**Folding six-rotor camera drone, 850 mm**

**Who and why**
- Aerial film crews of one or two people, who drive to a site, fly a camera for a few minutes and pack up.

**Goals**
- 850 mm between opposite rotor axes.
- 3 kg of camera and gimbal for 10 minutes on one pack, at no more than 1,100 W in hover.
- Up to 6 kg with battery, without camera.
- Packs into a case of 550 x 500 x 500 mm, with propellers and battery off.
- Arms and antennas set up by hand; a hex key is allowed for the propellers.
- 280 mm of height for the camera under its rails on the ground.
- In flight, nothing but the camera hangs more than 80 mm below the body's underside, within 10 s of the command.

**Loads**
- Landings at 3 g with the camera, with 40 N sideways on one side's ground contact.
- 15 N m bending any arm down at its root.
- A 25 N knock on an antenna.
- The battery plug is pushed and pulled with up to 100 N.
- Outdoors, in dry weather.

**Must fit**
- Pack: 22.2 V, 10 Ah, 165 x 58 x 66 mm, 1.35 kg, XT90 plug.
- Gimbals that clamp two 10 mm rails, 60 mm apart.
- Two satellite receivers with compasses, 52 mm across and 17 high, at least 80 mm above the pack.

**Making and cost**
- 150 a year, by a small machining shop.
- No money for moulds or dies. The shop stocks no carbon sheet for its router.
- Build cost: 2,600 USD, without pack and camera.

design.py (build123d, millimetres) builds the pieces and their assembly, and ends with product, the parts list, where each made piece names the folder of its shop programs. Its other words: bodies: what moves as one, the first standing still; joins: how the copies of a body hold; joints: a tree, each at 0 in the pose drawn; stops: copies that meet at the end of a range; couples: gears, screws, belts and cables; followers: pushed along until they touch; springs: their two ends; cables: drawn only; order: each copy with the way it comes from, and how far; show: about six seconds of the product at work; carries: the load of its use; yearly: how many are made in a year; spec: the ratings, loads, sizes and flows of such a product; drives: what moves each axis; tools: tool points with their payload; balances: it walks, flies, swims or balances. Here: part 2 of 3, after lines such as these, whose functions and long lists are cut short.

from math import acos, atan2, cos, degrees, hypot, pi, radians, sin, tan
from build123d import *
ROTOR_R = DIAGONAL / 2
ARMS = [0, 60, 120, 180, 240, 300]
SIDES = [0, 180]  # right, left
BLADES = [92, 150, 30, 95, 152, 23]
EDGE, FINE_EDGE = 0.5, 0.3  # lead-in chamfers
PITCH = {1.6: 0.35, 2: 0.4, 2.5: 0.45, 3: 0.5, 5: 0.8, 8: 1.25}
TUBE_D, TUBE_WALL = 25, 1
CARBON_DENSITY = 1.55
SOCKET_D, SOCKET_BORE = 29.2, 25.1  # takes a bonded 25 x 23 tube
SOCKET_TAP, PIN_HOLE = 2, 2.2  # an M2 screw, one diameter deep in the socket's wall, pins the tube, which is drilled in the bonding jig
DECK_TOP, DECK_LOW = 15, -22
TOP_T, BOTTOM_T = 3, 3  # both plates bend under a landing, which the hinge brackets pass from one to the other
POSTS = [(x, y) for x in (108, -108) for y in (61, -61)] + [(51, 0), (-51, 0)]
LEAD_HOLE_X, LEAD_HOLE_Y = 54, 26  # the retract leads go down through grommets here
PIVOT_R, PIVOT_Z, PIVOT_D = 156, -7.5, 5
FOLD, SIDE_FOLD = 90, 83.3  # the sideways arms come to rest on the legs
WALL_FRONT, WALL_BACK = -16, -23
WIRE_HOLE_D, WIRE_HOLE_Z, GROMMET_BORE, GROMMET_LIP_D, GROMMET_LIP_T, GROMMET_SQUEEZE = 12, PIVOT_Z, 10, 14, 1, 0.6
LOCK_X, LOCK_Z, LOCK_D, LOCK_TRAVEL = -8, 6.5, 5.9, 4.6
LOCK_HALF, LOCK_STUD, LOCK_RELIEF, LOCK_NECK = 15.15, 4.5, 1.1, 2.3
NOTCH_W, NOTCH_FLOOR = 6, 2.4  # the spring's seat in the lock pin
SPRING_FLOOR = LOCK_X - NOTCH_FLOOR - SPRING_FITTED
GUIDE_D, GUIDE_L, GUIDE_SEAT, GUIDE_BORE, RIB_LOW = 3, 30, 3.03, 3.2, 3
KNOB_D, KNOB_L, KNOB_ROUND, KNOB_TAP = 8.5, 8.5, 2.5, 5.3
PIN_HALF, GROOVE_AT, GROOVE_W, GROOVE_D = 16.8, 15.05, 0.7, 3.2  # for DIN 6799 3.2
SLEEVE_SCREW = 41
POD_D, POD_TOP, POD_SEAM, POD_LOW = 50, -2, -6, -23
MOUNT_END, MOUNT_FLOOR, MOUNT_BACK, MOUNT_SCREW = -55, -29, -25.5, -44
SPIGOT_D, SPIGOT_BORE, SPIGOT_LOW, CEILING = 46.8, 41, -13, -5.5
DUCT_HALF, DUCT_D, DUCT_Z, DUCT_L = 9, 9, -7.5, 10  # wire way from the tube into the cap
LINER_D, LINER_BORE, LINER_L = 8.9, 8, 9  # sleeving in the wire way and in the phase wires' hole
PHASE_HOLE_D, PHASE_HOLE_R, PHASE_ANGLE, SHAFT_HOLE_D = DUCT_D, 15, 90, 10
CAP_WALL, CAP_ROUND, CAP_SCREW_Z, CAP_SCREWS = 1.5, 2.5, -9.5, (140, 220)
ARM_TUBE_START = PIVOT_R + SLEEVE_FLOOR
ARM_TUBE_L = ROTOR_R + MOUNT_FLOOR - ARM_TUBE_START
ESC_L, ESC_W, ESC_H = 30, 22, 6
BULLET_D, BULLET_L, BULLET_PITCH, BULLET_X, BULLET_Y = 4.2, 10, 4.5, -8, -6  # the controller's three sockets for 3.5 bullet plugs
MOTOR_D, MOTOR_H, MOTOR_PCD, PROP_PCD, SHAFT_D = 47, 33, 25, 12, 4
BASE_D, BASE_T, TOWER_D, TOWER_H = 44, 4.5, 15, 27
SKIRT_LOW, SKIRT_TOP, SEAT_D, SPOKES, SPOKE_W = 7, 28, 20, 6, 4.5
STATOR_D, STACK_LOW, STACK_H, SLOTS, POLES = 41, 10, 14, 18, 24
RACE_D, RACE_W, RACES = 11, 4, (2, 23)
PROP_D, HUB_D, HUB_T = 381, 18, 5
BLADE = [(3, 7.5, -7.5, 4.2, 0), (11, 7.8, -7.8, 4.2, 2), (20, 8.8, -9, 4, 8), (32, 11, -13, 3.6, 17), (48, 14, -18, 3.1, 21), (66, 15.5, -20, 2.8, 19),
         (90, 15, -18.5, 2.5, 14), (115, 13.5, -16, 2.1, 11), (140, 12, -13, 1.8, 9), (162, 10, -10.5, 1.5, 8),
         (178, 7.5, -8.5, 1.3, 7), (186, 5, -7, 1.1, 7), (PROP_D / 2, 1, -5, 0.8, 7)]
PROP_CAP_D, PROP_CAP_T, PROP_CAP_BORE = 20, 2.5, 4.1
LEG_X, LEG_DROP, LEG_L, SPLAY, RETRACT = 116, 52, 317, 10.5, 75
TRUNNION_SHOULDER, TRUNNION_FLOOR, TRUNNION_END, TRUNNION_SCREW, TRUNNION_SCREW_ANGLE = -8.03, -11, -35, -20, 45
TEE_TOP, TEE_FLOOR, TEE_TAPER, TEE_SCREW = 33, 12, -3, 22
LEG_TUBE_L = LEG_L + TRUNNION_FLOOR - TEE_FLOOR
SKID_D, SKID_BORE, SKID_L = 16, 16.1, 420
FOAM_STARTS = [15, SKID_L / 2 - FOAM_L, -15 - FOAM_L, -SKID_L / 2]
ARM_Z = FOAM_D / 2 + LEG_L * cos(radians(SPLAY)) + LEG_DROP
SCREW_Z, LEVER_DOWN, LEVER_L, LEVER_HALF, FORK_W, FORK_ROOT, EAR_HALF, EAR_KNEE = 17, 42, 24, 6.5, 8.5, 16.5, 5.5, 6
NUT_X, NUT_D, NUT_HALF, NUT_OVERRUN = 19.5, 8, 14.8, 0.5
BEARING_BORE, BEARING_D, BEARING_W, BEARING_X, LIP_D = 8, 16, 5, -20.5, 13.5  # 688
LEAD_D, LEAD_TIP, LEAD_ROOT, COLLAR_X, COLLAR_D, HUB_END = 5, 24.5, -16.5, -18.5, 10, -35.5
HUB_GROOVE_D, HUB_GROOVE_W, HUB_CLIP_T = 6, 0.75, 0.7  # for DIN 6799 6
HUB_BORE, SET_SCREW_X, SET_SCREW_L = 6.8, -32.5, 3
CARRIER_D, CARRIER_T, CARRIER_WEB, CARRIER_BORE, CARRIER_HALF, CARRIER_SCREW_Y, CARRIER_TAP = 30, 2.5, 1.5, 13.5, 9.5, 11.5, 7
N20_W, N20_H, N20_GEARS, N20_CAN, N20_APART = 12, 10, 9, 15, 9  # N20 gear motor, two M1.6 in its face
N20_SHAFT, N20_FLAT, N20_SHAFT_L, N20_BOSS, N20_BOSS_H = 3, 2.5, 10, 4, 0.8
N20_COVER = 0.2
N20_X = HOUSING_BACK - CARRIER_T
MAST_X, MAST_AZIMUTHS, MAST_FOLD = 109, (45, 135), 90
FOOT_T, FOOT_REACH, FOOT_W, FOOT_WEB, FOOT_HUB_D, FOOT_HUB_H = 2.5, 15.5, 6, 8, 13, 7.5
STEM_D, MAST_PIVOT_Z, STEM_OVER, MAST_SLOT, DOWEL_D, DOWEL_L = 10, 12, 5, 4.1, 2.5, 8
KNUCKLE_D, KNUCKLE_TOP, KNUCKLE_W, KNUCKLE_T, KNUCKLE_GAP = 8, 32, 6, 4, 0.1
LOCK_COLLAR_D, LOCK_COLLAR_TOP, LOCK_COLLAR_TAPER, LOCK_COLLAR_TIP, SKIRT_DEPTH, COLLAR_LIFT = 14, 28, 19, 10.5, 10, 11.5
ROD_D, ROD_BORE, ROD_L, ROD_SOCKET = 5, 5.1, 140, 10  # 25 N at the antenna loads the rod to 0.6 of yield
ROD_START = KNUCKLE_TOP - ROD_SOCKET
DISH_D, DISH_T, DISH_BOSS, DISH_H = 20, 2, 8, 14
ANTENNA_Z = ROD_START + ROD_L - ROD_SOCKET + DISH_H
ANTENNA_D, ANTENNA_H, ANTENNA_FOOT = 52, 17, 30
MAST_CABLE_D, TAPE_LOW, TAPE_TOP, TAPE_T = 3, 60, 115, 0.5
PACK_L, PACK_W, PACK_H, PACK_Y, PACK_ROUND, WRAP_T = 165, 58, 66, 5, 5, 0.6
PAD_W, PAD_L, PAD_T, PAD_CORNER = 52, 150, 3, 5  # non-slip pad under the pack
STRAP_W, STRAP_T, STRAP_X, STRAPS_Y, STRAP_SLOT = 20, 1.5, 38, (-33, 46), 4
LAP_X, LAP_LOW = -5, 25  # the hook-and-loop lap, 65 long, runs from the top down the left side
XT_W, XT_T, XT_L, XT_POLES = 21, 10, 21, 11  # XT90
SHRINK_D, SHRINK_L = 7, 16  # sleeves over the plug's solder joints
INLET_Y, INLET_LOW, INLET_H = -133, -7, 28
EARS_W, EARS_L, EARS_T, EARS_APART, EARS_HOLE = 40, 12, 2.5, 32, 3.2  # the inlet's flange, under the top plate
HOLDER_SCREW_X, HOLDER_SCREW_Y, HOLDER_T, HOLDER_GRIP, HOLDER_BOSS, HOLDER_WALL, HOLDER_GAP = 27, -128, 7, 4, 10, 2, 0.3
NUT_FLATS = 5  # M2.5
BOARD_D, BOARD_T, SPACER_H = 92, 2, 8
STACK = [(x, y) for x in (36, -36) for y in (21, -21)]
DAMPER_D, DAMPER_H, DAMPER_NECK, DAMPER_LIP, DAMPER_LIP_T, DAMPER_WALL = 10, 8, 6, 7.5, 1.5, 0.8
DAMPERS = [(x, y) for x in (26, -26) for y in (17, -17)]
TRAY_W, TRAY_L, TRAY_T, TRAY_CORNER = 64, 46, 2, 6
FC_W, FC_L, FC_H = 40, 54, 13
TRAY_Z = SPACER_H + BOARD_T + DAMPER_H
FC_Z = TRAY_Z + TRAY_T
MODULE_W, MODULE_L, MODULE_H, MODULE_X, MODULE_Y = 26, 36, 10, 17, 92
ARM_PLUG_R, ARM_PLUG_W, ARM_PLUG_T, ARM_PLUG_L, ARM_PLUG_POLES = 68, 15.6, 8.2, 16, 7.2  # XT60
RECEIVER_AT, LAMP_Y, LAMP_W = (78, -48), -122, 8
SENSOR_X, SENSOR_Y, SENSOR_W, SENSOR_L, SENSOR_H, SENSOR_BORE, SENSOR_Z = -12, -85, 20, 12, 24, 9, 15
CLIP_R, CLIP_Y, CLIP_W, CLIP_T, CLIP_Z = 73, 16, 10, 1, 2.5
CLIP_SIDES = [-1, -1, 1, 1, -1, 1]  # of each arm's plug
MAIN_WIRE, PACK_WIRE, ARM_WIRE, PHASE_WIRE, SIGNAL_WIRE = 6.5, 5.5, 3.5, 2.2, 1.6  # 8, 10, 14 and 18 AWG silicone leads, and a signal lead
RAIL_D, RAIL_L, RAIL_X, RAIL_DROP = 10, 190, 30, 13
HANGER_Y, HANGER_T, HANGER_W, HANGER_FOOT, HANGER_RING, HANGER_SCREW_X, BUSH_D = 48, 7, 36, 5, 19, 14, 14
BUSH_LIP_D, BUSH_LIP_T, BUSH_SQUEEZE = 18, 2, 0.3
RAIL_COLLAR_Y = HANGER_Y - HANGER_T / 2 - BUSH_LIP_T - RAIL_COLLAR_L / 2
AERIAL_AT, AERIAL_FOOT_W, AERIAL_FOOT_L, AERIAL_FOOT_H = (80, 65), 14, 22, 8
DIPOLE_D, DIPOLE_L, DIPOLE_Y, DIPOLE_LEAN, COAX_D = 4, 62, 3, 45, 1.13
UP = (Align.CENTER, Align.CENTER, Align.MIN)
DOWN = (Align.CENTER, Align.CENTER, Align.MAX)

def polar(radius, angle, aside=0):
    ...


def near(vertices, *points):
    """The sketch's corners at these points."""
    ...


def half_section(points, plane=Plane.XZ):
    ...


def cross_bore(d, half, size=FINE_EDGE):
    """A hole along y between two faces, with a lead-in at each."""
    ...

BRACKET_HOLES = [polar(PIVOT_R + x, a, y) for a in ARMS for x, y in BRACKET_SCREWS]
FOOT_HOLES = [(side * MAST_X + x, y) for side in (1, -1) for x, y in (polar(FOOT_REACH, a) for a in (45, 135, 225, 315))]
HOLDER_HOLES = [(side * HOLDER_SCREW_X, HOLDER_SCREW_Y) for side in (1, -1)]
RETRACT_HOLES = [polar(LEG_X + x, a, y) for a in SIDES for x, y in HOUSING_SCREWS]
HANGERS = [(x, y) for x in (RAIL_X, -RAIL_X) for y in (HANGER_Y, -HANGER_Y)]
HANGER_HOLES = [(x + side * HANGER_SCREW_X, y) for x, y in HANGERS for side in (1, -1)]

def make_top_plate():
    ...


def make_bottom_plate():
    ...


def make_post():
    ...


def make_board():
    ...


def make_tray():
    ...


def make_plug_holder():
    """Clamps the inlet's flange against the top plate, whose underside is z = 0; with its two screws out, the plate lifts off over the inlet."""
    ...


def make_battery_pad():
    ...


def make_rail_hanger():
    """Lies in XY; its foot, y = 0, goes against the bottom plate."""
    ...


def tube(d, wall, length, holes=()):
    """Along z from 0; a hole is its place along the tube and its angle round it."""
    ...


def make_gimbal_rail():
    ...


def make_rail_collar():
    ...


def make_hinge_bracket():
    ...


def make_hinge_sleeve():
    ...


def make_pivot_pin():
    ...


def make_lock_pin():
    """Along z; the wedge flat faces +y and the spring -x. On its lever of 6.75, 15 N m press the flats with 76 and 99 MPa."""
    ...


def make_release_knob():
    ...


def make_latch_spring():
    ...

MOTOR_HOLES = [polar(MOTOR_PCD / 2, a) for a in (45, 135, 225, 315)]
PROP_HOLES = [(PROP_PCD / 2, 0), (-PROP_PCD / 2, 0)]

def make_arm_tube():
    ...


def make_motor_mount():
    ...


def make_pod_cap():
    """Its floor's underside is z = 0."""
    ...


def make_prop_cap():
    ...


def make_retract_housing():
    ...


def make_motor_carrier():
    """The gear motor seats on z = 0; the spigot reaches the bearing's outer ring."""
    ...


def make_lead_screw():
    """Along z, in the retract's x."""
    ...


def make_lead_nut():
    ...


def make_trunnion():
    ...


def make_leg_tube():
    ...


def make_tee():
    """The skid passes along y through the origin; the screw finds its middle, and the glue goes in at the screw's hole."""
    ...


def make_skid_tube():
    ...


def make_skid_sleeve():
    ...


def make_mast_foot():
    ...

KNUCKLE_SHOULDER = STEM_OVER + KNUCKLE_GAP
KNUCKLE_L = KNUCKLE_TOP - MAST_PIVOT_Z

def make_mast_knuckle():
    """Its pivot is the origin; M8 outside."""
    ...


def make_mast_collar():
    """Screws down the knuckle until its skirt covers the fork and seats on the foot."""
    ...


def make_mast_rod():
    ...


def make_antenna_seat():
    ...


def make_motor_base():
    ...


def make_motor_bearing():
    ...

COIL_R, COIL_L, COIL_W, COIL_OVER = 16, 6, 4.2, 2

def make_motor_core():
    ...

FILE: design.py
def make_motor_windings():
    with BuildPart() as coil:
        with BuildSketch(Plane.YZ):
            SlotOverall(STACK_H + 2 * COIL_OVER, COIL_W, rotation=90)
            Rectangle(1.6, STACK_H, mode=Mode.SUBTRACT)
        extrude(amount=COIL_L / 2 - 0.1, both=True)
    with BuildPart() as windings:
        with Locations((0, 0, STACK_LOW - COIL_OVER - 0.3)):  # the links between the coils
            Cylinder(COIL_R + 2, 1, align=UP)
            Cylinder(COIL_R - COIL_L / 2 - 0.5, 1, align=UP, mode=Mode.SUBTRACT)
        with Locations((0, 0, STACK_LOW + STACK_H / 2)):
            with PolarLocations(COIL_R, SLOTS):
                add(coil.part)
    return windings.part


def make_motor_bell():
    r, hub_low = MOTOR_D / 2, TOWER_H + 0.05
    with BuildPart() as bell:
        revolve(half_section([(r - 1.2, SKIRT_LOW), (r - 0.6, SKIRT_LOW), (r, SKIRT_LOW + 1.5), (r, SKIRT_TOP - 1), (r - 1, SKIRT_TOP), (SEAT_D / 2, MOTOR_H), (0, MOTOR_H), (0, hub_low), (3, hub_low),
                              (3, hub_low + 0.5), (SEAT_D / 2 - 1, hub_low + 0.5), (SEAT_D / 2, MOTOR_H - 2.5), (r - 1.2, SKIRT_TOP - 2)]), Axis.Z)
        with BuildSketch(Plane.XY.offset(SKIRT_TOP - 2)) as windows:
            Circle(r - 2)
            Circle(SEAT_D / 2 + 0.5, mode=Mode.SUBTRACT)
            with PolarLocations(r / 2, SPOKES):
                Rectangle(r, SPOKE_W, mode=Mode.SUBTRACT)
            fillet(windows.vertices(), 1.2)
        extrude(amount=MOTOR_H, mode=Mode.SUBTRACT)
        with Locations((0, 0, 0.3)):
            Cylinder(SHAFT_D / 2, MOTOR_H + HUB_T + 1.5, align=UP)
        with Locations((0, 0, RACES[0] - 0.65)):  # circlip
            Cylinder(3.2, 0.6, align=UP)
        with Locations((0, 0, MOTOR_H)):
            with PolarLocations(PROP_PCD / 2, 4):
                Cylinder(3 / 2, MOTOR_H - hub_low, align=DOWN, mode=Mode.SUBTRACT)
    return bell.part


def make_motor_magnets():
    with BuildPart() as magnets:
        with BuildSketch(Plane.XY.offset(STACK_LOW)):
            Circle(MOTOR_D / 2 - 1.2)
            Circle(STATOR_D / 2 + 0.3, mode=Mode.SUBTRACT)
            with PolarLocations(STATOR_D / 2 + 0.5, POLES):
                Rectangle(2, 0.9, mode=Mode.SUBTRACT)
        extrude(amount=STACK_H)
    return magnets.part


def blade_section(radius, lead, trail, thick, angle):
    """A cambered aerofoil, nose toward +y."""
    middle, half, lift = (lead + trail) / 2, (lead - trail) / 2, min(1, angle / 7)
    with BuildSketch(Plane.YZ.offset(radius)) as section:
        with BuildLine():
            for start in (0, 180):  # back, then face
                points = []
                for t in map(radians, range(start, start + 181, 30)):
                    y, z = polar(middle + half * cos(t), angle, thick / 2 * sin(t) * (1 + 0.35 * lift * cos(t)) + 0.08 * half * lift * (sin(t) ** 2 - 0.5))
                    points.append(Vector(y, z + HUB_T / 2))
                add(Edge.make_spline(points, parameters=list(range(7))))
        make_face()
    return section.sketch


def make_propeller_ccw():
    with BuildPart() as blade:
        loft([blade_section(*row) for row in BLADE])
    with BuildPart() as propeller:
        with BuildSketch():
            Circle(HUB_D / 2)
        extrude(amount=HUB_T)
        add(blade.part)
        add(blade.part, rotation=(0, 0, 180))
        with BuildSketch():
            Circle(PROP_CAP_BORE / 2)
            with Locations(*PROP_HOLES):
                Circle(1.6)
        extrude(amount=HUB_T, mode=Mode.SUBTRACT)
    return propeller.part


def make_propeller_cw():
    return mirror(make_propeller_ccw(), Plane.XZ)


def module(width, length, height, sockets=()):
    """A cased unit on its mounting tape; a socket is x, y, z and its sizes."""
    with BuildPart() as case:
        with BuildSketch():
            RectangleRounded(width, length, 2)
        extrude(amount=height)
        chamfer(case.edges().group_by(Axis.Z)[-1], 0.6)
        for x, y, z, *size in sockets:
            with Locations((x, y, z)):
                Box(*size)
    return case.part


def make_speed_controller():
    with BuildPart() as controller:
        add(module(ESC_L, ESC_W, ESC_H))
        with BuildSketch(Plane.XZ.offset(-BULLET_Y)):
            with Locations((BULLET_X, ESC_H + BULLET_D / 2 - EDGE)):
                with GridLocations(BULLET_PITCH, 0, 3, 1):
                    Circle(BULLET_D / 2)
        extrude(amount=-BULLET_L)
    return controller.part


FC_PORT_Z, FC_PORTS_Y, FC_PORTS_X = 7, (-21, -9, 9, 21), (-12, 0, 12)


def make_flight_controller():
    return module(FC_W, FC_L, FC_H, [(side * FC_W / 2, y, FC_PORT_Z, 6, 8, 4) for side in (1, -1) for y in FC_PORTS_Y]
                  + [(x, side * FC_L / 2, FC_PORT_Z, 8, 6, 4) for side in (1, -1) for x in FC_PORTS_X])


def make_small_module():
    return module(MODULE_W, MODULE_L, MODULE_H, [(0, side * MODULE_L / 2, MODULE_H / 2, MODULE_W - 6, 4, 5) for side in (1, -1)])


def make_status_lamp():
    return module(LAMP_W, LAMP_W, LAMP_W)


def make_receiver_aerial():
    """Two dipoles at a right angle on one foot, whose tape is z = 0."""
    with BuildPart() as aerial:
        add(module(AERIAL_FOOT_W, AERIAL_FOOT_L, AERIAL_FOOT_H))
        with Locations(*[Location((0, side * DIPOLE_Y, AERIAL_FOOT_H / 2), (-side * DIPOLE_LEAN, 0, 0)) for side in (1, -1)]):
            Cylinder(DIPOLE_D / 2, DIPOLE_L, align=UP)
    return aerial.part


def make_current_sensor():
    """The plus lead passes through it along y."""
    with BuildPart() as sensor:
        add(module(SENSOR_W, SENSOR_L, SENSOR_H, [(-SENSOR_W / 2, 0, SENSOR_Z, 6, 8, 4)]))
        with Locations((0, 0, SENSOR_Z)):
            add(cross_bore(SENSOR_BORE, SENSOR_L / 2, EDGE), mode=Mode.SUBTRACT)
    return sensor.part


def make_cable_clip():
    """Grips a signal lead that runs along x."""
    with BuildPart() as clip:
        with BuildSketch():
            RectangleRounded(CLIP_W, CLIP_W, 1)
        extrude(amount=CLIP_T)
        with BuildSketch(Plane.YZ):
            with Locations((0, CLIP_Z)):
                RectangleRounded(SIGNAL_WIRE + 2 * CLIP_T, SIGNAL_WIRE + 2 * CLIP_T, 0.5)
                Circle(SIGNAL_WIRE / 2, mode=Mode.SUBTRACT)
                Rectangle(SIGNAL_WIRE / 2, CLIP_Z, align=(Align.CENTER, Align.MIN), mode=Mode.SUBTRACT)
        extrude(amount=CLIP_W / 4, both=True)
    return clip.part


def make_antenna():
    r = ANTENNA_D / 2
    with BuildPart() as antenna:
        with BuildSketch(Plane.XZ):
            with BuildLine():
                Polyline((0, ANTENNA_H), (0, 0), (ANTENNA_FOOT / 2, 0))
                Spline((ANTENNA_FOOT / 2, 0), (r - 3, 2.5), (r, 7), tangents=[(1, 0), (0, 1)])
                Line((r, 7), (r, 8))
                Spline((r, 8), (r - 4, 13), (r / 2, ANTENNA_H - 1), (0, ANTENNA_H), tangents=[(0, 1), (-1, 0)])
            make_face()
        revolve(axis=Axis.Z)
    return antenna.part


def make_cable_wrap():
    """Tape wound round the rod, at the origin, and the cable beside it at -x."""
    with BuildPart() as wrap:
        with BuildSketch():
            with Locations((-MAST_CABLE_D / 2, 0)):
                SlotCenterToCenter(MAST_CABLE_D, ROD_BORE + 2 * TAPE_T)
                SlotCenterToCenter(MAST_CABLE_D, ROD_BORE, mode=Mode.SUBTRACT)
        extrude(amount=TAPE_TOP - TAPE_LOW)
    return wrap.part


def flanged_sleeve(bore, outside, length, lip_d, lip_t):
    """Rubber, with a lead-in; its flange lies under z = 0."""
    r = outside / 2
    with BuildPart() as sleeve:
        revolve(half_section([(bore / 2, -lip_t), (lip_d / 2, -lip_t), (lip_d / 2, 0), (r, 0), (r, length - EDGE), (r - EDGE, length), (bore / 2, length)]), Axis.Z)
    return sleeve.part


def make_grommet():
    return flanged_sleeve(GROMMET_BORE, WIRE_HOLE_D + GROMMET_SQUEEZE, WALL_FRONT - WALL_BACK, GROMMET_LIP_D, GROMMET_LIP_T)


def make_rail_bush():
    return flanged_sleeve(RAIL_D - BUSH_SQUEEZE, BUSH_D + BUSH_SQUEEZE, HANGER_T, BUSH_LIP_D, BUSH_LIP_T)


def make_duct_liner():
    return tube(LINER_D, (LINER_D - LINER_BORE) / 2, LINER_L)


def pack_body(inset):
    with BuildPart() as body:
        with Locations((0, 0, PACK_H / 2)):
            Box(PACK_W - 2 * inset, PACK_L - 2 * inset, PACK_H - 2 * inset)
        fillet(body.edges(), PACK_ROUND - inset)
    return body.part


def make_battery_cells():
    return pack_body(WRAP_T)


def make_battery_wrap():
    """Shrink sleeve, open in an oval at each end."""
    with BuildPart() as wrap:
        add(pack_body(0))
        add(pack_body(WRAP_T), mode=Mode.SUBTRACT)
        with BuildSketch(Plane.XZ):
            with Locations((0, PACK_H / 2)):
                RectangleRounded(PACK_W - 24, PACK_H - 12, 14)
        extrude(amount=PACK_L, both=True, mode=Mode.SUBTRACT)
    return wrap.part


def make_strap():
    """Over the pack, through two slots and under the top plate, whose upper face is z = 0."""
    top, x = PAD_T + PACK_H, STRAP_X - STRAP_SLOT / 2
    lean = (x - PACK_W / 2) / (top - PACK_ROUND)
    with BuildPart() as strap:
        with BuildSketch(Plane.XZ):
            with BuildSketch(mode=Mode.PRIVATE) as inside:
                crown = PACK_W / 2 - PACK_ROUND * lean + 0.05
                Polygon((-x, -TOP_T), (x, -TOP_T), (x, 0), (crown, top), (-crown, top), (-x, 0), align=None)
                fillet(near(inside.vertices(), (crown, top), (-crown, top)), PACK_ROUND - 0.5)
            offset(inside.sketch, 2 * STRAP_T)
            with Locations((LAP_X, LAP_LOW)):
                Rectangle(PACK_W, PACK_H, align=(Align.MAX, Align.MIN), mode=Mode.INTERSECT)
            add(offset(inside.sketch, STRAP_T, mode=Mode.PRIVATE))
            add(inside.sketch, mode=Mode.SUBTRACT)
        extrude(amount=STRAP_W / 2, both=True)
    return strap.part


def xt_outline(width, thick, inset=0):
    with BuildSketch() as outline:
        Rectangle(width - 2 * inset, thick - 2 * inset)
        chamfer(outline.vertices().group_by(Axis.X)[-1], thick / 4 - inset / 2)  # the key, on the minus side
    return outline.sketch


def xt_male(width, thick, length, mouth, poles, pin):
    """Two pins in a shroud that opens toward +z."""
    with BuildPart() as plug:
        extrude(xt_outline(width, thick), length)
        with BuildSketch(Plane.XY.offset(length)):
            add(xt_outline(width, thick, 0.9))
            with GridLocations(poles, 0, 2, 1):
                Circle(pin / 2, mode=Mode.SUBTRACT)
        extrude(amount=-mouth, mode=Mode.SUBTRACT)
    return plug.part


def xt_female(width, thick, length, poles, pin):
    with BuildPart() as plug:
        extrude(xt_outline(width, thick), length / 2)
        extrude(xt_outline(width, thick, 1), length)
        with Locations((poles / 2, 0, length), (-poles / 2, 0, length)):
            Hole(pin / 2, length / 2)
    return plug.part


def make_power_inlet():
    with BuildPart() as inlet:
        add(xt_male(XT_W, XT_T, INLET_H, XT_L / 2, XT_POLES, 4.5))
        with BuildSketch(Plane.XY.offset(-INLET_LOW - TOP_T)):
            SlotOverall(EARS_W, EARS_L)
            with GridLocations(EARS_APART, 0, 2, 1):
                Circle(EARS_HOLE / 2, mode=Mode.SUBTRACT)
        extrude(amount=-EARS_T)
    return inlet.part


def make_battery_plug():
    return xt_female(XT_W, XT_T, XT_L, XT_POLES, 4.5)


def make_plug_sleeve():
    return tube(SHRINK_D, (SHRINK_D - PACK_WIRE) / 2, SHRINK_L)


def make_arm_socket():
    return xt_female(ARM_PLUG_W, ARM_PLUG_T, ARM_PLUG_L, ARM_PLUG_POLES, 3.5)


def make_arm_plug():
    return xt_male(ARM_PLUG_W, ARM_PLUG_T, ARM_PLUG_L, ARM_PLUG_L / 2, ARM_PLUG_POLES, 3.5)


def make_balance_plug():
    with BuildPart() as plug:
        Box(20, 4.5, 8, align=DOWN)
        with Locations((7, -2.25, 0), (-7, -2.25, 0)):
            Box(1, 1.6, 8, align=DOWN)
    return plug.part


def make_gear_motor():
    end = -N20_GEARS - N20_CAN
    top = Align.CENTER, Align.CENTER, Align.MAX
    with BuildPart() as motor:
        Box(N20_W, N20_H, 1.5, align=top)  # front plate
        with BuildSketch():  # the cover round the gears
            Rectangle(N20_W, N20_H)
            Rectangle(N20_W - 2 * N20_COVER, N20_H - 2 * N20_COVER, mode=Mode.SUBTRACT)
        extrude(amount=-N20_GEARS)
        with Locations((0, 0, -N20_GEARS + 1)):
            Box(N20_W, N20_H, 1, align=top)
        with Locations((N20_W / 2 - 1.1, 1.1 - N20_H / 2, -0.5), (1.1 - N20_W / 2, N20_H / 2 - 1.1, -0.5)):
            Cylinder(1, N20_GEARS - 1, align=top)  # posts between the plates
        with Locations((-1.8, -1.8, 0.8 - N20_GEARS)):
            Cylinder(2.9, 3.2, align=(Align.CENTER, Align.CENTER, Align.MIN))  # a middle gear
        Cylinder(N20_BOSS / 2, N20_BOSS_H, align=(Align.CENTER, Align.CENTER, Align.MIN))
        Cylinder(N20_SHAFT / 2 + 0.03, 4, mode=Mode.SUBTRACT)
        with Locations((-N20_APART / 2, 0, 0), (N20_APART / 2, 0, 0)):
            Cylinder(0.8, 4, mode=Mode.SUBTRACT)
        with BuildSketch(Plane.XY.offset(-N20_GEARS)):
            Circle(N20_W / 2)
            Rectangle(N20_W + 1, N20_H, mode=Mode.INTERSECT)
        extrude(amount=-N20_CAN)
        with Locations((0, 0, end)):
            Cylinder(2.5, 1, align=top)  # rear bearing
        with Locations((-4, 0, end), (4, 0, end)):
            Box(0.4, 1.8, 3, align=top)  # terminals
    return motor.part


def make_gear_motor_shaft():
    with BuildPart() as shaft:
        with Locations((0, 0, -4.5)):
            Cylinder(N20_SHAFT / 2, N20_SHAFT_L + 4.5, align=(Align.CENTER, Align.CENTER, Align.MIN))
        with Locations((0, N20_FLAT - N20_SHAFT / 2, N20_BOSS_H + 0.2)):
            Box(N20_SHAFT, N20_SHAFT, N20_SHAFT_L, align=(Align.CENTER, Align.MIN, Align.MIN), mode=Mode.SUBTRACT)
        with BuildSketch(Plane.XY.offset(-4.5)):
            Circle(3.3)
            with PolarLocations(3.5, 22):
                Rectangle(0.9, 0.5)  # teeth of the last gear
        extrude(amount=2.8)
    return shaft.part


RING_IN, RING_OUT, TRACK_R, TRACK_HALF = 5.3, 6.85, 4.9, 1


def make_bearing_outer():
    with BuildPart() as ring:
        with Locations((0, 0, BEARING_W / 2)):
            Cylinder(BEARING_D / 2, BEARING_W)
            Hole(RING_OUT)
            Cylinder(RING_OUT, BEARING_W - 0.6)  # shields
            Hole(RING_IN + 0.05)
            Cylinder(RING_IN + 0.05, 2 * TRACK_HALF)
            Hole(TRACK_R + 0.03)
    return ring.part


def make_bearing_inner():
    with BuildPart() as ring:
        with Locations((0, 0, BEARING_W / 2)):
            Cylinder(RING_IN, BEARING_W)
            Cylinder(RING_IN, 2 * TRACK_HALF + 0.06, mode=Mode.SUBTRACT)
            Cylinder(TRACK_R, BEARING_W)
            Hole(BEARING_BORE / 2)
    return ring.part


def make_spacer():
    return tube(6, 1.5, SPACER_H)


def make_damper():
    """A hollow ball between the board, under z = 0, and the tray, with a neck and a lip for each."""
    neck, lip, belly, middle = DAMPER_NECK / 2, DAMPER_LIP / 2, DAMPER_D / 2, DAMPER_H / 2
    bore, low, high = neck - DAMPER_WALL, -BOARD_T, DAMPER_H + TRAY_T
    with BuildPart() as damper:
        with BuildSketch(Plane.XZ):
            with BuildLine():
                Polyline((bore, 1), (bore, low - DAMPER_LIP_T), (neck, low - DAMPER_LIP_T), (lip, low - EDGE), (lip, low), (neck, low), (neck, 0), (lip, 0))
                ThreePointArc((lip, 0), (belly, middle), (lip, DAMPER_H))
                Polyline((lip, DAMPER_H), (neck, DAMPER_H), (neck, high), (lip, high), (lip, high + EDGE), (neck, high + DAMPER_LIP_T), (bore, high + DAMPER_LIP_T), (bore, DAMPER_H - 1))
                ThreePointArc((bore, DAMPER_H - 1), (belly - DAMPER_WALL, middle), (bore, 1))
            make_face()
        revolve(axis=Axis.Z)
    return damper.part


# ======== Standard parts

def screw(d, length, button=True):
    """Button head, ISO 7380 from M2.5, or ISO 4762 socket head."""
    head, high, key = {2: (3.5, 1.3, 1.3), 2.5: (4.7, 1.4, 1.5), 3: (5.7, 1.65, 2)}[d] if button else {1.6: (3, 1.6, 1.5), 2.5: (4.5, 2.5, 2), 3: (5.5, 3, 2.5)}[d]
    with BuildPart() as piece:
        with BuildSketch(Plane.XZ):
            with BuildLine():
                Polyline((0, high), (0, -length), (0.38 * d, -length), (d / 2, 0.12 * d - length), (d / 2, 0), (head / 2, 0), (head / 2, 0.15 * high))
                if button:
                    RadiusArc((head / 2, 0.15 * high), (0.65 * key, high), -0.6 * head)
                    Line((0.65 * key, high), (0, high))
                else:
                    Polyline((head / 2, 0.15 * high), (head / 2, 0.9 * high), (head / 2 - 0.1 * high, high), (0, high))
            make_face()
        revolve(axis=Axis.Z)
        with BuildSketch(Plane.XY.offset(high)):
            RegularPolygon(key / 2, 6, major_radius=False)
        extrude(amount=-0.55 * high, mode=Mode.SUBTRACT)
    return piece.part


def make_nut():
    """ISO 10511 M2.5, with a nylon insert."""
    with BuildPart() as nut:
        with BuildSketch():
            RegularPolygon(NUT_FLATS / 2, 6, major_radius=False)
        extrude(amount=2)
        Cylinder(2.35, 2.75, align=UP)
        chamfer(nut.edges().sort_by(Axis.Z)[-1], 0.35)
        Hole(2.5 / 2)
    return nut.part


def make_set_screw():
    with BuildPart() as piece:
        Cylinder(1, SET_SCREW_L, align=DOWN)
        with BuildSketch():
            RegularPolygon(0.45, 6, major_radius=False)
        extrude(amount=-0.8, mode=Mode.SUBTRACT)
    return piece.part


def e_clip(groove, outside, thick):
    """DIN 6799, open toward +x."""
    with BuildPart() as clip:
        with BuildSketch():
            Circle(outside / 2)
            Circle(groove / 2, mode=Mode.SUBTRACT)
            Polygon((0, -0.42 * groove), (0.3 * groove, -0.42 * groove), (outside / 2, -0.6 * groove), (outside / 2, 0.6 * groove), (0.3 * groove, 0.42 * groove), (0, 0.42 * groove), align=None, mode=Mode.SUBTRACT)
        extrude(amount=thick)
    return clip.part


def dowel_pin(d, length):
    with BuildPart() as dowel:
        Cylinder(d / 2, length, align=UP)
        chamfer(dowel.edges().filter_by(GeomType.CIRCLE), d / 10)
    return dowel.part


# ======== Places

ALONG_X, ALONG_Y, AGAINST_Y, FLIP = Rot(0, 90, 0), Rot(-90, 0, 0), Rot(90, 0, 0), Rot(180, 0, 0)
ROOF = Pos(0, 0, ARM_Z + DECK_TOP + TOP_T)  # the top plate's upper face
DECK = Pos(0, 0, ARM_Z + DECK_LOW)  # the bottom plate's upper face
BELLY = DECK * Pos(0, 0, -BOTTOM_T)
ARM_PLACES = [Pos(0, 0, ARM_Z) * Rot(0, 0, a) for a in ARMS]
HINGES = [arm * Pos(PIVOT_R, 0, 0) for arm in ARM_PLACES]
PODS = [arm * Pos(ROTOR_R, 0, 0) for arm in ARM_PLACES]
LINERS = [Pos(MOUNT_FLOOR, 0, DUCT_Z) * ALONG_X, Pos(*polar(PHASE_HOLE_R, PHASE_ANGLE), CEILING - EDGE)]
MOTORS = [pod * Pos(0, 0, POD_TOP) for pod in PODS]
ROTORS = [motor * Rot(0, 0, blade - a) for motor, blade, a in zip(MOTORS, BLADES, ARMS)]
RETRACTS = [Rot(0, 0, a) * Pos(LEG_X, 0, ARM_Z - LEG_DROP) for a in SIDES]
SPINDLES = [retract * Pos(0, 0, SCREW_Z) * ALONG_X for retract in RETRACTS]
LEGS = [retract * Rot(0, -SPLAY, 0) for retract in RETRACTS]
TEES = [leg * Pos(0, 0, -LEG_L) for leg in LEGS]
LATCHES = [hinge * Pos(LOCK_X, 0, LOCK_Z) for hinge in HINGES]
GROMMETS = [hinge * Pos(WALL_BACK, 0, WIRE_HOLE_Z) * ALONG_X for hinge in HINGES] + [DECK * Pos(side * LEAD_HOLE_X, LEAD_HOLE_Y) * FLIP for side in (1, -1)]
PIVOTS = [hinge * Pos(0, 0, PIVOT_Z) for hinge in HINGES] + RETRACTS
MASTS = [ROOF * Pos(x, 0, 0) * Rot(0, 0, a) for x, a in zip((MAST_X, -MAST_X), MAST_AZIMUTHS)]
WRAPS = [ROOF * Pos(x, 0, TAPE_LOW) * Rot(0, 0, a) for x, a in ((MAST_X, -60), (-MAST_X, 240))]
ARM_SOCKETS = [arm * Pos(ARM_PLUG_R, 0, DECK_LOW + ARM_PLUG_T / 2) * ALONG_X * Rot(0, 0, -90) for arm in ARM_PLACES]
ARM_PLUGS = [socket * Pos(0, 0, 1.5 * ARM_PLUG_L) * FLIP for socket in ARM_SOCKETS]
CLIPS = [arm * Pos(CLIP_R, side * CLIP_Y, DECK_LOW) for arm, side in zip(ARM_PLACES, CLIP_SIDES)]
SENSOR = DECK * Pos(SENSOR_X, SENSOR_Y)
AERIAL = BELLY * Pos(*AERIAL_AT) * FLIP
PACK = ROOF * Pos(0, PACK_Y, PAD_T)
INLET = ROOF * Pos(0, INLET_Y, INLET_LOW)
PLUG = ROOF * Location(Plane((21, -160, 7), x_dir=(0.85, 0.27, 0.43), z_dir=(0.5, -0.46, -0.7)))
BALANCE = ROOF * Pos(-8, -92, 19) * Rot(-20, -6, 0)


def radial(place, angle, radius, z):
    """A screw's place on a round wall."""
    return place * Rot(0, 0, angle) * Pos(radius, 0, z) * ALONG_X


if __name__ == "__main__":
    post, bracket, sleeve, pivot_pin, lock_pin, knob, spring = make_post(), make_hinge_bracket(), make_hinge_sleeve(), make_pivot_pin(), make_lock_pin(), make_release_knob(), make_latch_spring()
    grommet, arm_tube, mount, cap, esc, prop_cap = make_grommet(), make_arm_tube(), make_motor_mount(), make_pod_cap(), make_speed_controller(), make_prop_cap()
    base, race, core, windings, bell, magnets = make_motor_base(), make_motor_bearing(), make_motor_core(), make_motor_windings(), make_motor_bell(), make_motor_magnets()
    prop_cw, prop_ccw, liner, arm_socket, arm_plug = make_propeller_cw(), make_propeller_ccw(), make_duct_liner(), make_arm_socket(), make_arm_plug()
    housing, carrier, lead_screw, lead_nut, trunnion = make_retract_housing(), make_motor_carrier(), make_lead_screw(), make_lead_nut(), make_trunnion()
    gear_motor, gear_shaft, outer_ring, inner_ring = make_gear_motor(), make_gear_motor_shaft(), make_bearing_outer(), make_bearing_inner()
    leg_tube, tee, skid, foam = make_leg_tube(), make_tee(), make_skid_tube(), make_skid_sleeve()
    foot, knuckle, collar, rod, seat, antenna, tape = make_mast_foot(), make_mast_knuckle(), make_mast_collar(), make_mast_rod(), make_antenna_seat(), make_antenna(), make_cable_wrap()
    hanger, bush, rail, spacer, damper, strap, small_module = make_rail_hanger(), make_rail_bush(), make_gimbal_rail(), make_spacer(), make_damper(), make_strap(), make_small_module()
    rail_collar, cable_clip, plug_sleeve, guide = make_rail_collar(), make_cable_clip(), make_plug_sleeve(), dowel_pin(GUIDE_D, GUIDE_L)
    m2x3, m2x8, m25x5, m25x6, m25x10 = screw(2, 3), screw(2, 8), screw(2.5, 5), screw(2.5, 6), screw(2.5, 10)
    m3x6, m3x8, m3x12 = screw(3, 6), screw(3, 8), screw(3, 12)
    motor_screw, carrier_screw, gear_screw = screw(3, 8, False), screw(2.5, 8, False), screw(1.6, 3, False)
    nut, set_screw, dowel, pivot_clip, screw_clip = make_nut(), make_set_screw(), dowel_pin(DOWEL_D, DOWEL_L), e_clip(GROOVE_D, 7, 0.6), e_clip(HUB_GROOVE_D, 12, HUB_CLIP_T)

    assembly = Compound(children=[
        BELLY * make_bottom_plate(),  # Bottom plate-1
        ROOF * Pos(0, 0, -TOP_T) * make_top_plate(),  # Top plate-1
        *[DECK * Pos(x, y) * post for x, y in POSTS],  # Post
        *[ROOF * Pos(x, y) * m25x6 for x, y in BRACKET_HOLES + POSTS],  # Top screw
        *[BELLY * Pos(x, y) * FLIP * m25x6 for x, y in BRACKET_HOLES + POSTS],  # Bottom screw
        *[hinge * bracket for hinge in HINGES],  # Hinge bracket
        *[hinge * sleeve for hinge in HINGES],  # Hinge sleeve
        *[pivot * ALONG_Y * pivot_pin for pivot in PIVOTS],  # Pivot pin
        *[pivot * way * Pos(0, 0, GROOVE_AT) * pivot_clip for pivot in PIVOTS for way in (ALONG_Y, AGAINST_Y)],  # Pivot clip
        *[latch * ALONG_Y * lock_pin for latch in LATCHES],  # Lock pin
        *[latch * way * Pos(0, 0, LOCK_HALF) * knob for latch in LATCHES for way in (ALONG_Y, AGAINST_Y)],  # Release knob
        *[latch * Pos(NOTCH_FLOOR - GUIDE_L, 0, 0) * ALONG_X * guide for latch in LATCHES],  # Guide pin
        *[hinge * Pos(SPRING_FLOOR, 0, LOCK_Z) * ALONG_X * spring for hinge in HINGES],  # Latch spring
        *[place * grommet for place in GROMMETS],  # Grommet
        *[arm * Pos(ARM_TUBE_START, 0, 0) * ALONG_X * arm_tube for arm in ARM_PLACES],  # Arm tube
        *[arm * Pos(x, 0, SOCKET_D / 2) * m2x3 for arm in ARM_PLACES for x in (PIVOT_R + SLEEVE_SCREW, ROTOR_R + MOUNT_SCREW)],  # Tube screw
        *[pod * mount for pod in PODS],  # Motor mount
        *[pod * place * liner for pod in PODS for place in LINERS],  # Duct liner
        *[pod * Pos(0, 0, POD_LOW) * cap for pod in PODS],  # Pod cap
        *[radial(pod, a, POD_D / 2, CAP_SCREW_Z) * m25x5 for pod in PODS for a in CAP_SCREWS],  # Cap screw
        *[pod * Pos(0, 0, POD_LOW + CAP_WALL) * esc for pod in PODS],  # Speed controller
        *[motor * base for motor in MOTORS],  # Motor base
        *[motor * Pos(0, 0, z) * race for motor in MOTORS for z in RACES],  # Motor bearing
        *[motor * core for motor in MOTORS],  # Motor core
        *[motor * windings for motor in MOTORS],  # Motor windings
        *[rotor * bell for rotor in ROTORS],  # Motor bell
        *[rotor * magnets for rotor in ROTORS],  # Motor magnets
        *[pod * Pos(x, y, CEILING) * FLIP * motor_screw for pod in PODS for x, y in MOTOR_HOLES],  # Motor screw
        *[rotor * Pos(0, 0, MOTOR_H) * prop_cw for rotor in ROTORS[0::2]],  # Propeller CW
        *[rotor * Pos(0, 0, MOTOR_H) * prop_ccw for rotor in ROTORS[1::2]],  # Propeller CCW
        *[rotor * Pos(0, 0, MOTOR_H + HUB_T) * prop_cap for rotor in ROTORS],  # Propeller cap
        *[rotor * Pos(x, y, MOTOR_H + HUB_T + PROP_CAP_T) * m3x12 for rotor in ROTORS for x, y in PROP_HOLES],  # Propeller screw
        *[retract * housing for retract in RETRACTS],  # Retract housing

        *[DECK * Pos(x, y) * m3x8 for x, y in RETRACT_HOLES],  # Retract screw
        *[spindle * Pos(0, 0, N20_X) * carrier for spindle in SPINDLES],  # Motor carrier
        *[spindle * Pos(0, y, N20_X) * FLIP * carrier_screw for spindle in SPINDLES for y in (CARRIER_SCREW_Y, -CARRIER_SCREW_Y)],  # Carrier screw
        *[spindle * Pos(0, 0, N20_X) * Rot(0, 0, -90) * gear_motor for spindle in SPINDLES],  # Gear motor
        *[spindle * Pos(0, 0, N20_X) * Rot(0, 0, -90) * gear_shaft for spindle in SPINDLES],  # Gear motor shaft
        *[spindle * Pos(0, y, N20_X + CARRIER_WEB) * gear_screw for spindle in SPINDLES for y in (N20_APART / 2, -N20_APART / 2)],  # Gear motor screw
        *[spindle * lead_screw for spindle in SPINDLES],  # Lead screw
        *[radial(spindle, 0, N20_FLAT - N20_SHAFT / 2 + SET_SCREW_L, SET_SCREW_X) * set_screw for spindle in SPINDLES],  # Set screw
        *[spindle * Pos(0, 0, BEARING_X - BEARING_W) * outer_ring for spindle in SPINDLES],  # Bearing outer ring
        *[spindle * Pos(0, 0, BEARING_X - BEARING_W) * inner_ring for spindle in SPINDLES],  # Bearing inner ring
        *[spindle * Pos(0, 0, BEARING_X - BEARING_W - HUB_CLIP_T) * screw_clip for spindle in SPINDLES],  # Screw clip
        *[retract * Pos(NUT_X, 0, SCREW_Z) * ALONG_Y * lead_nut for retract in RETRACTS],  # Lead nut
        *[leg * trunnion for leg in LEGS],  # Trunnion
        *[place * Pos(0, 0, TEE_FLOOR) * leg_tube for place in TEES],  # Leg tube
        *[place * tee for place in TEES],  # Tee
        *[place * m2x3 for leg, end in zip(LEGS, TEES) for place in (radial(leg, TRUNNION_SCREW_ANGLE, SOCKET_D / 2, TRUNNION_SCREW), radial(end, 180, SOCKET_D / 2, TEE_SCREW))],  # Leg screw
        *[place * ALONG_Y * Pos(0, 0, -SKID_L / 2) * skid for place in TEES],  # Skid tube
        *[radial(place, 180, SOCKET_D / 2, 0) * m2x8 for place in TEES],  # Skid screw
        *[place * ALONG_Y * Pos(0, 0, y) * foam for place in TEES for y in FOAM_STARTS],  # Skid sleeve
        *[mast * foot for mast in MASTS],  # Mast foot
        *[ROOF * Pos(x, y, FOOT_T) * m25x10 for x, y in FOOT_HOLES],  # Foot screw
        *[ROOF * Pos(x, y, -TOP_T) * FLIP * nut for x, y in FOOT_HOLES],  # Foot nut
        *[mast * Pos(0, 0, MAST_PIVOT_Z) * knuckle for mast in MASTS],  # Mast knuckle
        *[mast * Pos(0, -DOWEL_L / 2, MAST_PIVOT_Z) * ALONG_Y * dowel for mast in MASTS],  # Mast dowel
        *[mast * Pos(0, 0, FOOT_HUB_H) * collar for mast in MASTS],  # Mast collar
        *[mast * Pos(0, 0, ROD_START) * rod for mast in MASTS],  # Mast rod
        *[mast * Pos(0, 0, ANTENNA_Z - DISH_H) * seat for mast in MASTS],  # Antenna seat
        *[mast * Pos(0, 0, ANTENNA_Z) * antenna for mast in MASTS],  # Antenna
        *[place * tape for place in WRAPS],  # Cable wrap
        ROOF * Pos(0, PACK_Y, 0) * make_battery_pad(),  # Battery pad-1
        PACK * make_battery_cells(),  # Battery cells-1
        PACK * make_battery_wrap(),  # Battery wrap-1
        PLUG * make_battery_plug(),  # Battery plug-1
        *[PLUG * Pos(side * XT_POLES / 2, 0, -SHRINK_L) * plug_sleeve for side in (1, -1)],  # Plug sleeve
        BALANCE * make_balance_plug(),  # Balance plug-1
        *[ROOF * Pos(0, y, 0) * strap for y in STRAPS_Y],  # Strap
        ROOF * Pos(0, INLET_Y, -TOP_T) * make_plug_holder(),  # Plug holder-1
        INLET * make_power_inlet(),  # Power inlet-1
        *[ROOF * Pos(x, y) * m25x10 for x, y in HOLDER_HOLES],  # Holder screw
        *[ROOF * Pos(x, y, -TOP_T - HOLDER_GRIP) * FLIP * nut for x, y in HOLDER_HOLES],  # Holder nut
        *[DECK * Pos(x, y) * spacer for x, y in STACK],  # Board spacer
        *[BELLY * Pos(x, y) * FLIP * m3x6 for x, y in STACK],  # Spacer screw
        DECK * Pos(0, 0, SPACER_H) * make_board(),  # Distribution board-1
        *[DECK * Pos(x, y, SPACER_H + BOARD_T) * m3x6 for x, y in STACK],  # Board screw
        *[place * arm_socket for place in ARM_SOCKETS],  # Arm socket
        *[place * arm_plug for place in ARM_PLUGS],  # Arm plug
        *[place * cable_clip for place in CLIPS],  # Cable clip
        *[DECK * Pos(x, y, SPACER_H + BOARD_T) * damper for x, y in DAMPERS],  # Damper
        DECK * Pos(0, 0, TRAY_Z) * make_tray(),  # Controller tray-1
        DECK * Pos(0, 0, FC_Z) * make_flight_controller(),  # Flight controller-1
        DECK * Pos(MODULE_X, MODULE_Y) * small_module,  # Power module-1
        DECK * Pos(-MODULE_X, MODULE_Y) * small_module,  # Retract controller-1
        DECK * Pos(*RECEIVER_AT) * Rot(0, 0, 60) * small_module,  # Receiver-1
        AERIAL * make_receiver_aerial(),  # Receiver aerial-1
        DECK * Pos(0, LAMP_Y) * make_status_lamp(),  # Status lamp-1
        SENSOR * make_current_sensor(),  # Current sensor-1
        *[BELLY * Pos(x, y + HANGER_T / 2) * AGAINST_Y * hanger for x, y in HANGERS],  # Rail hanger
        *[DECK * Pos(x, y) * m3x8 for x, y in HANGER_HOLES],  # Hanger screw
        *[BELLY * Pos(x, y, -RAIL_DROP) * (ALONG_Y if y > 0 else AGAINST_Y) * Pos(0, 0, -HANGER_T / 2) * bush for x, y in HANGERS],  # Rail bush
        *[BELLY * Pos(x, RAIL_L / 2, -RAIL_DROP) * AGAINST_Y * rail for x in (RAIL_X, -RAIL_X)],  # Gimbal rail
        *[BELLY * Pos(x, side * RAIL_COLLAR_Y, -RAIL_DROP) * AGAINST_Y * rail_collar for x in (RAIL_X, -RAIL_X) for side in (1, -1)],  # Rail collar
    ])


# ======== Product

def at(place, x=0, y=0, z=0):
    return [round(v, 3) for v in (place * Pos(x, y, z)).position]


def way(place, x=0, y=0, z=0):
    return [round(v, 5) for v in ((place * Pos(x, y, z)).position - place.position).normalized()]


def copies(name, k, each=1):
    """The copies that belong to arm, leg or mast k, counted from 0."""
    return [f"{name}-{k * each + i + 1}" for i in range(each)]


def one(name, k):
    return f"{name}-{k + 1}"


def thread(d, start, end, male=False):
    return {"male": male, "d": d, "pitch": PITCH[d], "from": list(start), "to": list(end)}


def made(name, material, finish, **more):
    return {name: {"folder": name.lower().replace(" ", "_"), "material": material, "finish": finish, **more}}


def bought(name, what, finish, material, grams, **more):
    return {name: {"bought": what, "finish": finish, "material": material, "grams": grams, **more}}


def bought_tube(name, d, length):
    grams = pi * (d - TUBE_WALL) * TUBE_WALL * length * CARBON_DENSITY / 1000
    return bought(name, f"roll-wrapped carbon fibre tube {d} x {d - 2 * TUBE_WALL}, cut to {length}", CARBON, "carbon fibre", round(grams, 1))


ALLOY, STRONG_ALLOY, LAMINATE, STAINLESS = "aluminium 6061-T6", "aluminium 7075-T6", "phenolic laminate", "stainless steel 420"
SILVER, BLACK, CARBON = "#dcdde0 anodised", "black anodised", "#34373c plastic"
OUTRUNNER = "brushless outrunner motor 4114, 400 KV, 25.2 V 25 A, shaft 4"
GEAR_MOTOR = "high-power micro metal gear motor N20 with closed gearbox, 100:1, 6 V, 310 rpm, 0.03 N m steady, 1.6 A stalled"
BATTERY = "lithium polymer flight battery 6S 22.2 V 10000 mAh 25C, with leads, XT90 plug and balance plug"
PACK_PLUG = "XT90 plug, female, 90 A, with two shrink sleeves"
ARM_CONNECTOR = "XT60 connector pair, black, 30 A steady, 60 A peak"
PACK_GRAMS = 1350

PIECES = {
    **made("Top plate", LAMINATE, "#3d434b plastic"), **made("Bottom plate", LAMINATE, "#2b2e33 plastic"), **made("Controller tray", LAMINATE, CARBON),
    **made("Mast rod", STRONG_ALLOY, "#a9a8a4 anodised"),
    **made("Post", ALLOY, SILVER), **made("Hinge bracket", ALLOY, SILVER), **made("Hinge sleeve", ALLOY, SILVER),
    **made("Motor mount", ALLOY, SILVER), **made("Pod cap", ALLOY, SILVER), **made("Propeller cap", ALLOY, BLACK),
    **made("Pivot pin", STAINLESS, "stainless steel"),
    **made("Lock pin", STAINLESS, "stainless steel", threads=[thread(3, (0, 0, s * (LOCK_HALF + LOCK_RELIEF)), (0, 0, s * (LOCK_HALF + LOCK_STUD)), True) for s in (1, -1)]),
    **made("Release knob", ALLOY, "#b3161b anodised", threads=[thread(3, (0, 0, 0), (0, 0, KNOB_TAP))]),
    **made("Latch spring", "stainless steel 304", "stainless steel"),
    **made("Retract housing", ALLOY, SILVER), **made("Motor carrier", ALLOY, SILVER), **made("Trunnion", STRONG_ALLOY, SILVER), **made("Tee", ALLOY, SILVER),
    **made("Lead screw", "stainless steel 303", "stainless steel", threads=[thread(LEAD_D, (0, 0, LEAD_ROOT), (0, 0, LEAD_TIP), True)]),
    **made("Lead nut", "brass C360", "brass", threads=[thread(LEAD_D, (-NUT_D / 2, 0, 0), (NUT_D / 2, 0, 0))]),
    **made("Skid sleeve", "foam", "#232427 foam"),
    **made("Mast foot", ALLOY, BLACK), **made("Antenna seat", ALLOY, BLACK),
    **made("Mast knuckle", STRONG_ALLOY, BLACK, threads=[thread(KNUCKLE_D, (0, 0, KNUCKLE_SHOULDER), (0, 0, KNUCKLE_L), True)]),
    **made("Mast collar", ALLOY, BLACK, threads=[thread(KNUCKLE_D, (0, 0, SKIRT_DEPTH), (0, 0, LOCK_COLLAR_TOP - FOOT_HUB_H))]),
    **made("Battery pad", "rubber EPDM", "black rubber"), **made("Plug holder", "PA12", "black plastic"),
    **made("Rail hanger", ALLOY, BLACK), **made("Rail collar", ALLOY, BLACK),
    **made("Distribution board", "FR4", "green"),
    **bought_tube("Arm tube", TUBE_D, ARM_TUBE_L), **bought_tube("Leg tube", TUBE_D, LEG_TUBE_L), **bought_tube("Skid tube", SKID_D, SKID_L), **bought_tube("Gimbal rail", RAIL_D, RAIL_L),
    **bought("Motor base", OUTRUNNER, BLACK, "aluminium 7075", 20, threads=[thread(3, (x, y, 0), (x, y, BASE_T)) for x, y in MOTOR_HOLES]),
    **bought("Motor bearing", OUTRUNNER, "steel", "bearing steel", 2),
    **bought("Motor core", OUTRUNNER, "#2c3a30 paint", "silicon steel", 42),
    **bought("Motor windings", OUTRUNNER, "copper", "copper", 28),
    **bought("Motor bell", OUTRUNNER, "#26272a anodised", "aluminium and steel", 36,
             threads=[thread(3, (*polar(PROP_PCD / 2, a), MOTOR_H), (*polar(PROP_PCD / 2, a), TOWER_H + 0.6)) for a in (0, 90, 180, 270)]),
    **bought("Motor magnets", OUTRUNNER, "nickel", "neodymium", 18),
    **bought("Propeller CW", "carbon propeller 15 x 5.5, clockwise", "#4a4f57 plastic", "carbon fibre", 24),
    **bought("Propeller CCW", "carbon propeller 15 x 5.5, anticlockwise", "#4a4f57 plastic", "carbon fibre", 24),
    **bought("Speed controller", "brushless speed controller 40 A, 25.2 V, sensorless, with three 3.5 mm bullet sockets, on thermal tape", "black plastic", "circuit board", 16),
    **bought("Gear motor", GEAR_MOTOR, "zinc steel", "steel", 8.5, threads=[thread(1.6, (x, 0, 0), (x, 0, -1.5)) for x in (N20_APART / 2, -N20_APART / 2)]),
    **bought("Gear motor shaft", GEAR_MOTOR, "steel", "steel", 1.5),
    **bought("Antenna", "GNSS receiver with compass, 5 V, 52 mm", "#33383e plastic", "ABS", 28),
    **bought("Battery cells", BATTERY, "#b9bbbd plastic", "lithium polymer", PACK_GRAMS - 32),
    **bought("Battery wrap", BATTERY, "#24272b plastic", "PVC", 22),
    **bought("Battery plug", PACK_PLUG, "#eab23a plastic", "PA6", 8), **bought("Plug sleeve", PACK_PLUG, "black plastic", "polyolefin", 0.3),
    **bought("Balance plug", "JST XH plug, 7 poles", "white plastic", "PA6", 2),
    **bought("Power inlet", "XT90 panel plug, male, with two-hole flange, 90 A", "#eab23a plastic", "PA6", 10),
    **bought("Current sensor", "Hall current sensor 200 A, 5 V, with a 9 mm hole for the lead", "black plastic", "ABS", 10),
    **bought("Arm socket", ARM_CONNECTOR, "black plastic", "PA6", 3.5), **bought("Arm plug", ARM_CONNECTOR, "black plastic", "PA6", 3.5),
    **bought("Duct liner", "silicone glass sleeving, bore 8, wall 0.45", "black rubber", "silicone", 0.15),
    **bought("Strap", "hook-and-loop battery strap 20 x 350", "#1c1d20 fabric", "fabric", 7),
    **bought("Cable wrap", "self-adhesive PVC tape 19 x 0.15", "black plastic", "PVC", 0.7, flexible=True),
    **bought("Grommet", "rubber sleeve grommet for a 12 hole, bore 10", "black rubber", "rubber EPDM", 0.4),
    **bought("Rail bush", "flanged rubber bush 10 x 14 x 7, flange 18 x 2", "black rubber", "rubber EPDM", 1.1),
    **bought("Cable clip", "self-adhesive cable clip 10 x 10, for a 1.6 mm lead", "black plastic", "PA6", 0.2),
    **bought("Guide pin", "hardened dowel pin 3 m6 x 30, stainless, ISO 8734", "stainless steel", "stainless steel 420", 1.7),
    **bought("Flight controller", "flight controller 5 V, with gyros, accelerometers and barometer", "#55595f plastic", "ABS", 45),
    **bought("Power module", "power module 25.2 V to 5 V 3 A, with voltage sensing", "black plastic", "circuit board", 18),
    **bought("Retract controller", "two-channel retract controller with 6 V 3 A regulator and current cut-off", "black plastic", "circuit board", 18),
    **bought("Receiver", "radio receiver 2.4 GHz, 5 V, S.BUS, with two U.FL aerial sockets", "black plastic", "ABS", 12),
    **bought("Receiver aerial", "V aerial 2.4 GHz, two dipoles on a self-adhesive foot, with 1.13 coaxial leads and U.FL plugs", "black plastic", "TPU", 5),
    **bought("Status lamp", "status LED module 5 V 0.3 W", "white plastic", "PC", 2),
    **bought("Board spacer", "aluminium round spacer M3 x 8, threaded, outside 6", "aluminium", "aluminium", 0.5, threads=[thread(3, (0, 0, 0), (0, 0, SPACER_H))]),
    **bought("Damper", "hollow silicone damping ball 10 x 8 for 6 mm holes, 0.5 N/mm", "black rubber", "silicone", 0.4, flexible=True),
    **{name: {"bought": what, "finish": "blackened steel"} for name, what in {
        "Top screw": "ISO7380 M2.5x6", "Bottom screw": "ISO7380 M2.5x6", "Cap screw": "ISO7380 M2.5x5", "Foot screw": "ISO7380 M2.5x10", "Holder screw": "ISO7380 M2.5x10",
        "Propeller screw": "ISO7380 M3x12", "Retract screw": "ISO7380 M3x8", "Hanger screw": "ISO7380 M3x8", "Spacer screw": "ISO7380 M3x6",
        "Board screw": "ISO7380 M3x6", "Motor screw": "ISO4762 M3x8", "Carrier screw": "ISO4762 M2.5x8", "Gear motor screw": "ISO4762 M1.6x3",
        "Set screw": "ISO4026 M2x3"}.items()},
    **{name: {"bought": f"button head socket screw M2x{length}", "finish": "blackened steel", "material": "steel", "threads": [thread(SOCKET_TAP, (0, 0, 0), (0, 0, -length), True)]}
       for name, length in (("Tube screw", 3), ("Leg screw", 3), ("Skid screw", 8))},
    "Foot nut": {"bought": "ISO10511 M2.5"}, "Holder nut": {"bought": "ISO10511 M2.5"}, "Mast dowel": {"bought": "ISO2338 2.5x8"},
    "Pivot clip": {"bought": "DIN6799 3.2", "finish": "stainless steel", "flexible": True}, "Screw clip": {"bought": "DIN6799 6", "flexible": True},
    "Bearing outer ring": {"bought": "BEARING 688"}, "Bearing inner ring": {"bought": "BEARING 688"},
}

ARM_KS, PAIR = range(len(ARMS)), range(2)
HANDS = ("right", "left")
ROTOR_PARTS = ("Motor bell", "Motor magnets")


def propeller(k):
    return one("Propeller CCW" if k % 2 else "Propeller CW", k // 2)


def fold_range(k):
    return SIDE_FOLD if ARMS[k] in SIDES else FOLD


BODIES, JOINTS, STOPS, JOINS, SPRINGS, DRIVES, FOLLOWERS, COUPLES = {"frame": ["Bottom plate-1"]}, [], [], [], [], [], [], []

for k in ARM_KS:
    arm, latch, rotor, hinge = f"arm {k + 1}", f"latch {k + 1}", f"rotor {k + 1}", HINGES[k]
    BODIES[arm] = [one(n, k) for n in ("Hinge sleeve", "Arm tube", "Motor mount", "Pod cap", "Speed controller", "Motor base", "Motor core", "Motor windings")] \
        + copies("Duct liner", k, 2) + copies("Tube screw", k, 2) + copies("Cap screw", k, 2) + copies("Motor bearing", k, 2) + copies("Motor screw", k, 4)
    BODIES[latch] = [one("Lock pin", k), one("Guide pin", k)] + copies("Release knob", k, 2)
    BODIES[rotor] = [one(n, k) for n in (*ROTOR_PARTS, "Propeller cap")] + [propeller(k)] + copies("Propeller screw", k, 2)
    # The latch holds the arm straight; folded, it hangs by its weight. Slots, guide and pivot are greased.
    # The wedge locks itself, and even without friction the arm's weight pushes it back with under 10 N, less than the spring gives.
    JOINTS += [
        {"name": latch, "type": "slide", "on": "frame", "moves": latch, "at": at(LATCHES[k]), "axis": way(hinge, -1), "range": [0, LOCK_TRAVEL]},
        {"name": f"fold {k + 1}", "type": "hinge", "on": "frame", "moves": arm, "at": at(PIVOTS[k]), "axis": way(hinge, 0, 1), "range": [0, fold_range(k)],
         "after": {latch: LOCK_TRAVEL}, "holds_by": [one("Lock pin", k), one("Hinge sleeve", k)]},
        {"name": rotor, "type": "hinge", "on": arm, "moves": rotor, "at": at(MOTORS[k]), "axis": [0, 0, 1]}]
    STOPS += [{"joint": latch, "at": end, "between": [one("Lock pin", k), one(name, k)]} for end, name in ((0, "Hinge sleeve"), (LOCK_TRAVEL, "Hinge bracket"))]
    STOPS += [{"joint": f"fold {k + 1}", "at": 0, "between": [one("Hinge sleeve", k), one("Hinge bracket", k)]},
              {"joint": f"fold {k + 1}", "at": fold_range(k),
               "between": [one("Pod cap", k), one("Leg tube", SIDES.index(ARMS[k]))] if ARMS[k] in SIDES else [one("Hinge sleeve", k), one("Hinge bracket", k)]}]
    SPRINGS += [{"copy": one("Latch spring", k), "from": ["frame", at(hinge, SPRING_FLOOR, 0, LOCK_Z)], "to": [latch, at(hinge, LOCK_X - NOTCH_FLOOR, 0, LOCK_Z)]}]
    JOINS += [[one("Arm tube", k), one("Hinge sleeve", k), "glue"], [one("Arm tube", k), one("Motor mount", k), "glue"], [one("Speed controller", k), one("Pod cap", k), "glue"],
              [one("Grommet", k), one("Hinge bracket", k), "press"], [one("Arm socket", k), "Bottom plate-1", "glue"]]
    JOINS += [[name, one("Motor mount", k), "glue"] for name in copies("Duct liner", k, 2)]
    JOINS += [[one("Cable clip", k), "Bottom plate-1", "glue"],
              [one("Guide pin", k), one("Lock pin", k), "glue"]]  # retaining compound, which sets with the dowel in its guide
    # 400 KV gives 0.024 N m an ampere and 8,880 rpm unloaded; full throttle is 19 A, 6,700 rpm and 25 N, twice the hover with 3 kg aboard
    DRIVES += [{"joint": rotor, "by": [one("Motor core", k), one("Motor magnets", k)], "rated": 0.45, "peak": 0.6, "speed": 53280}]
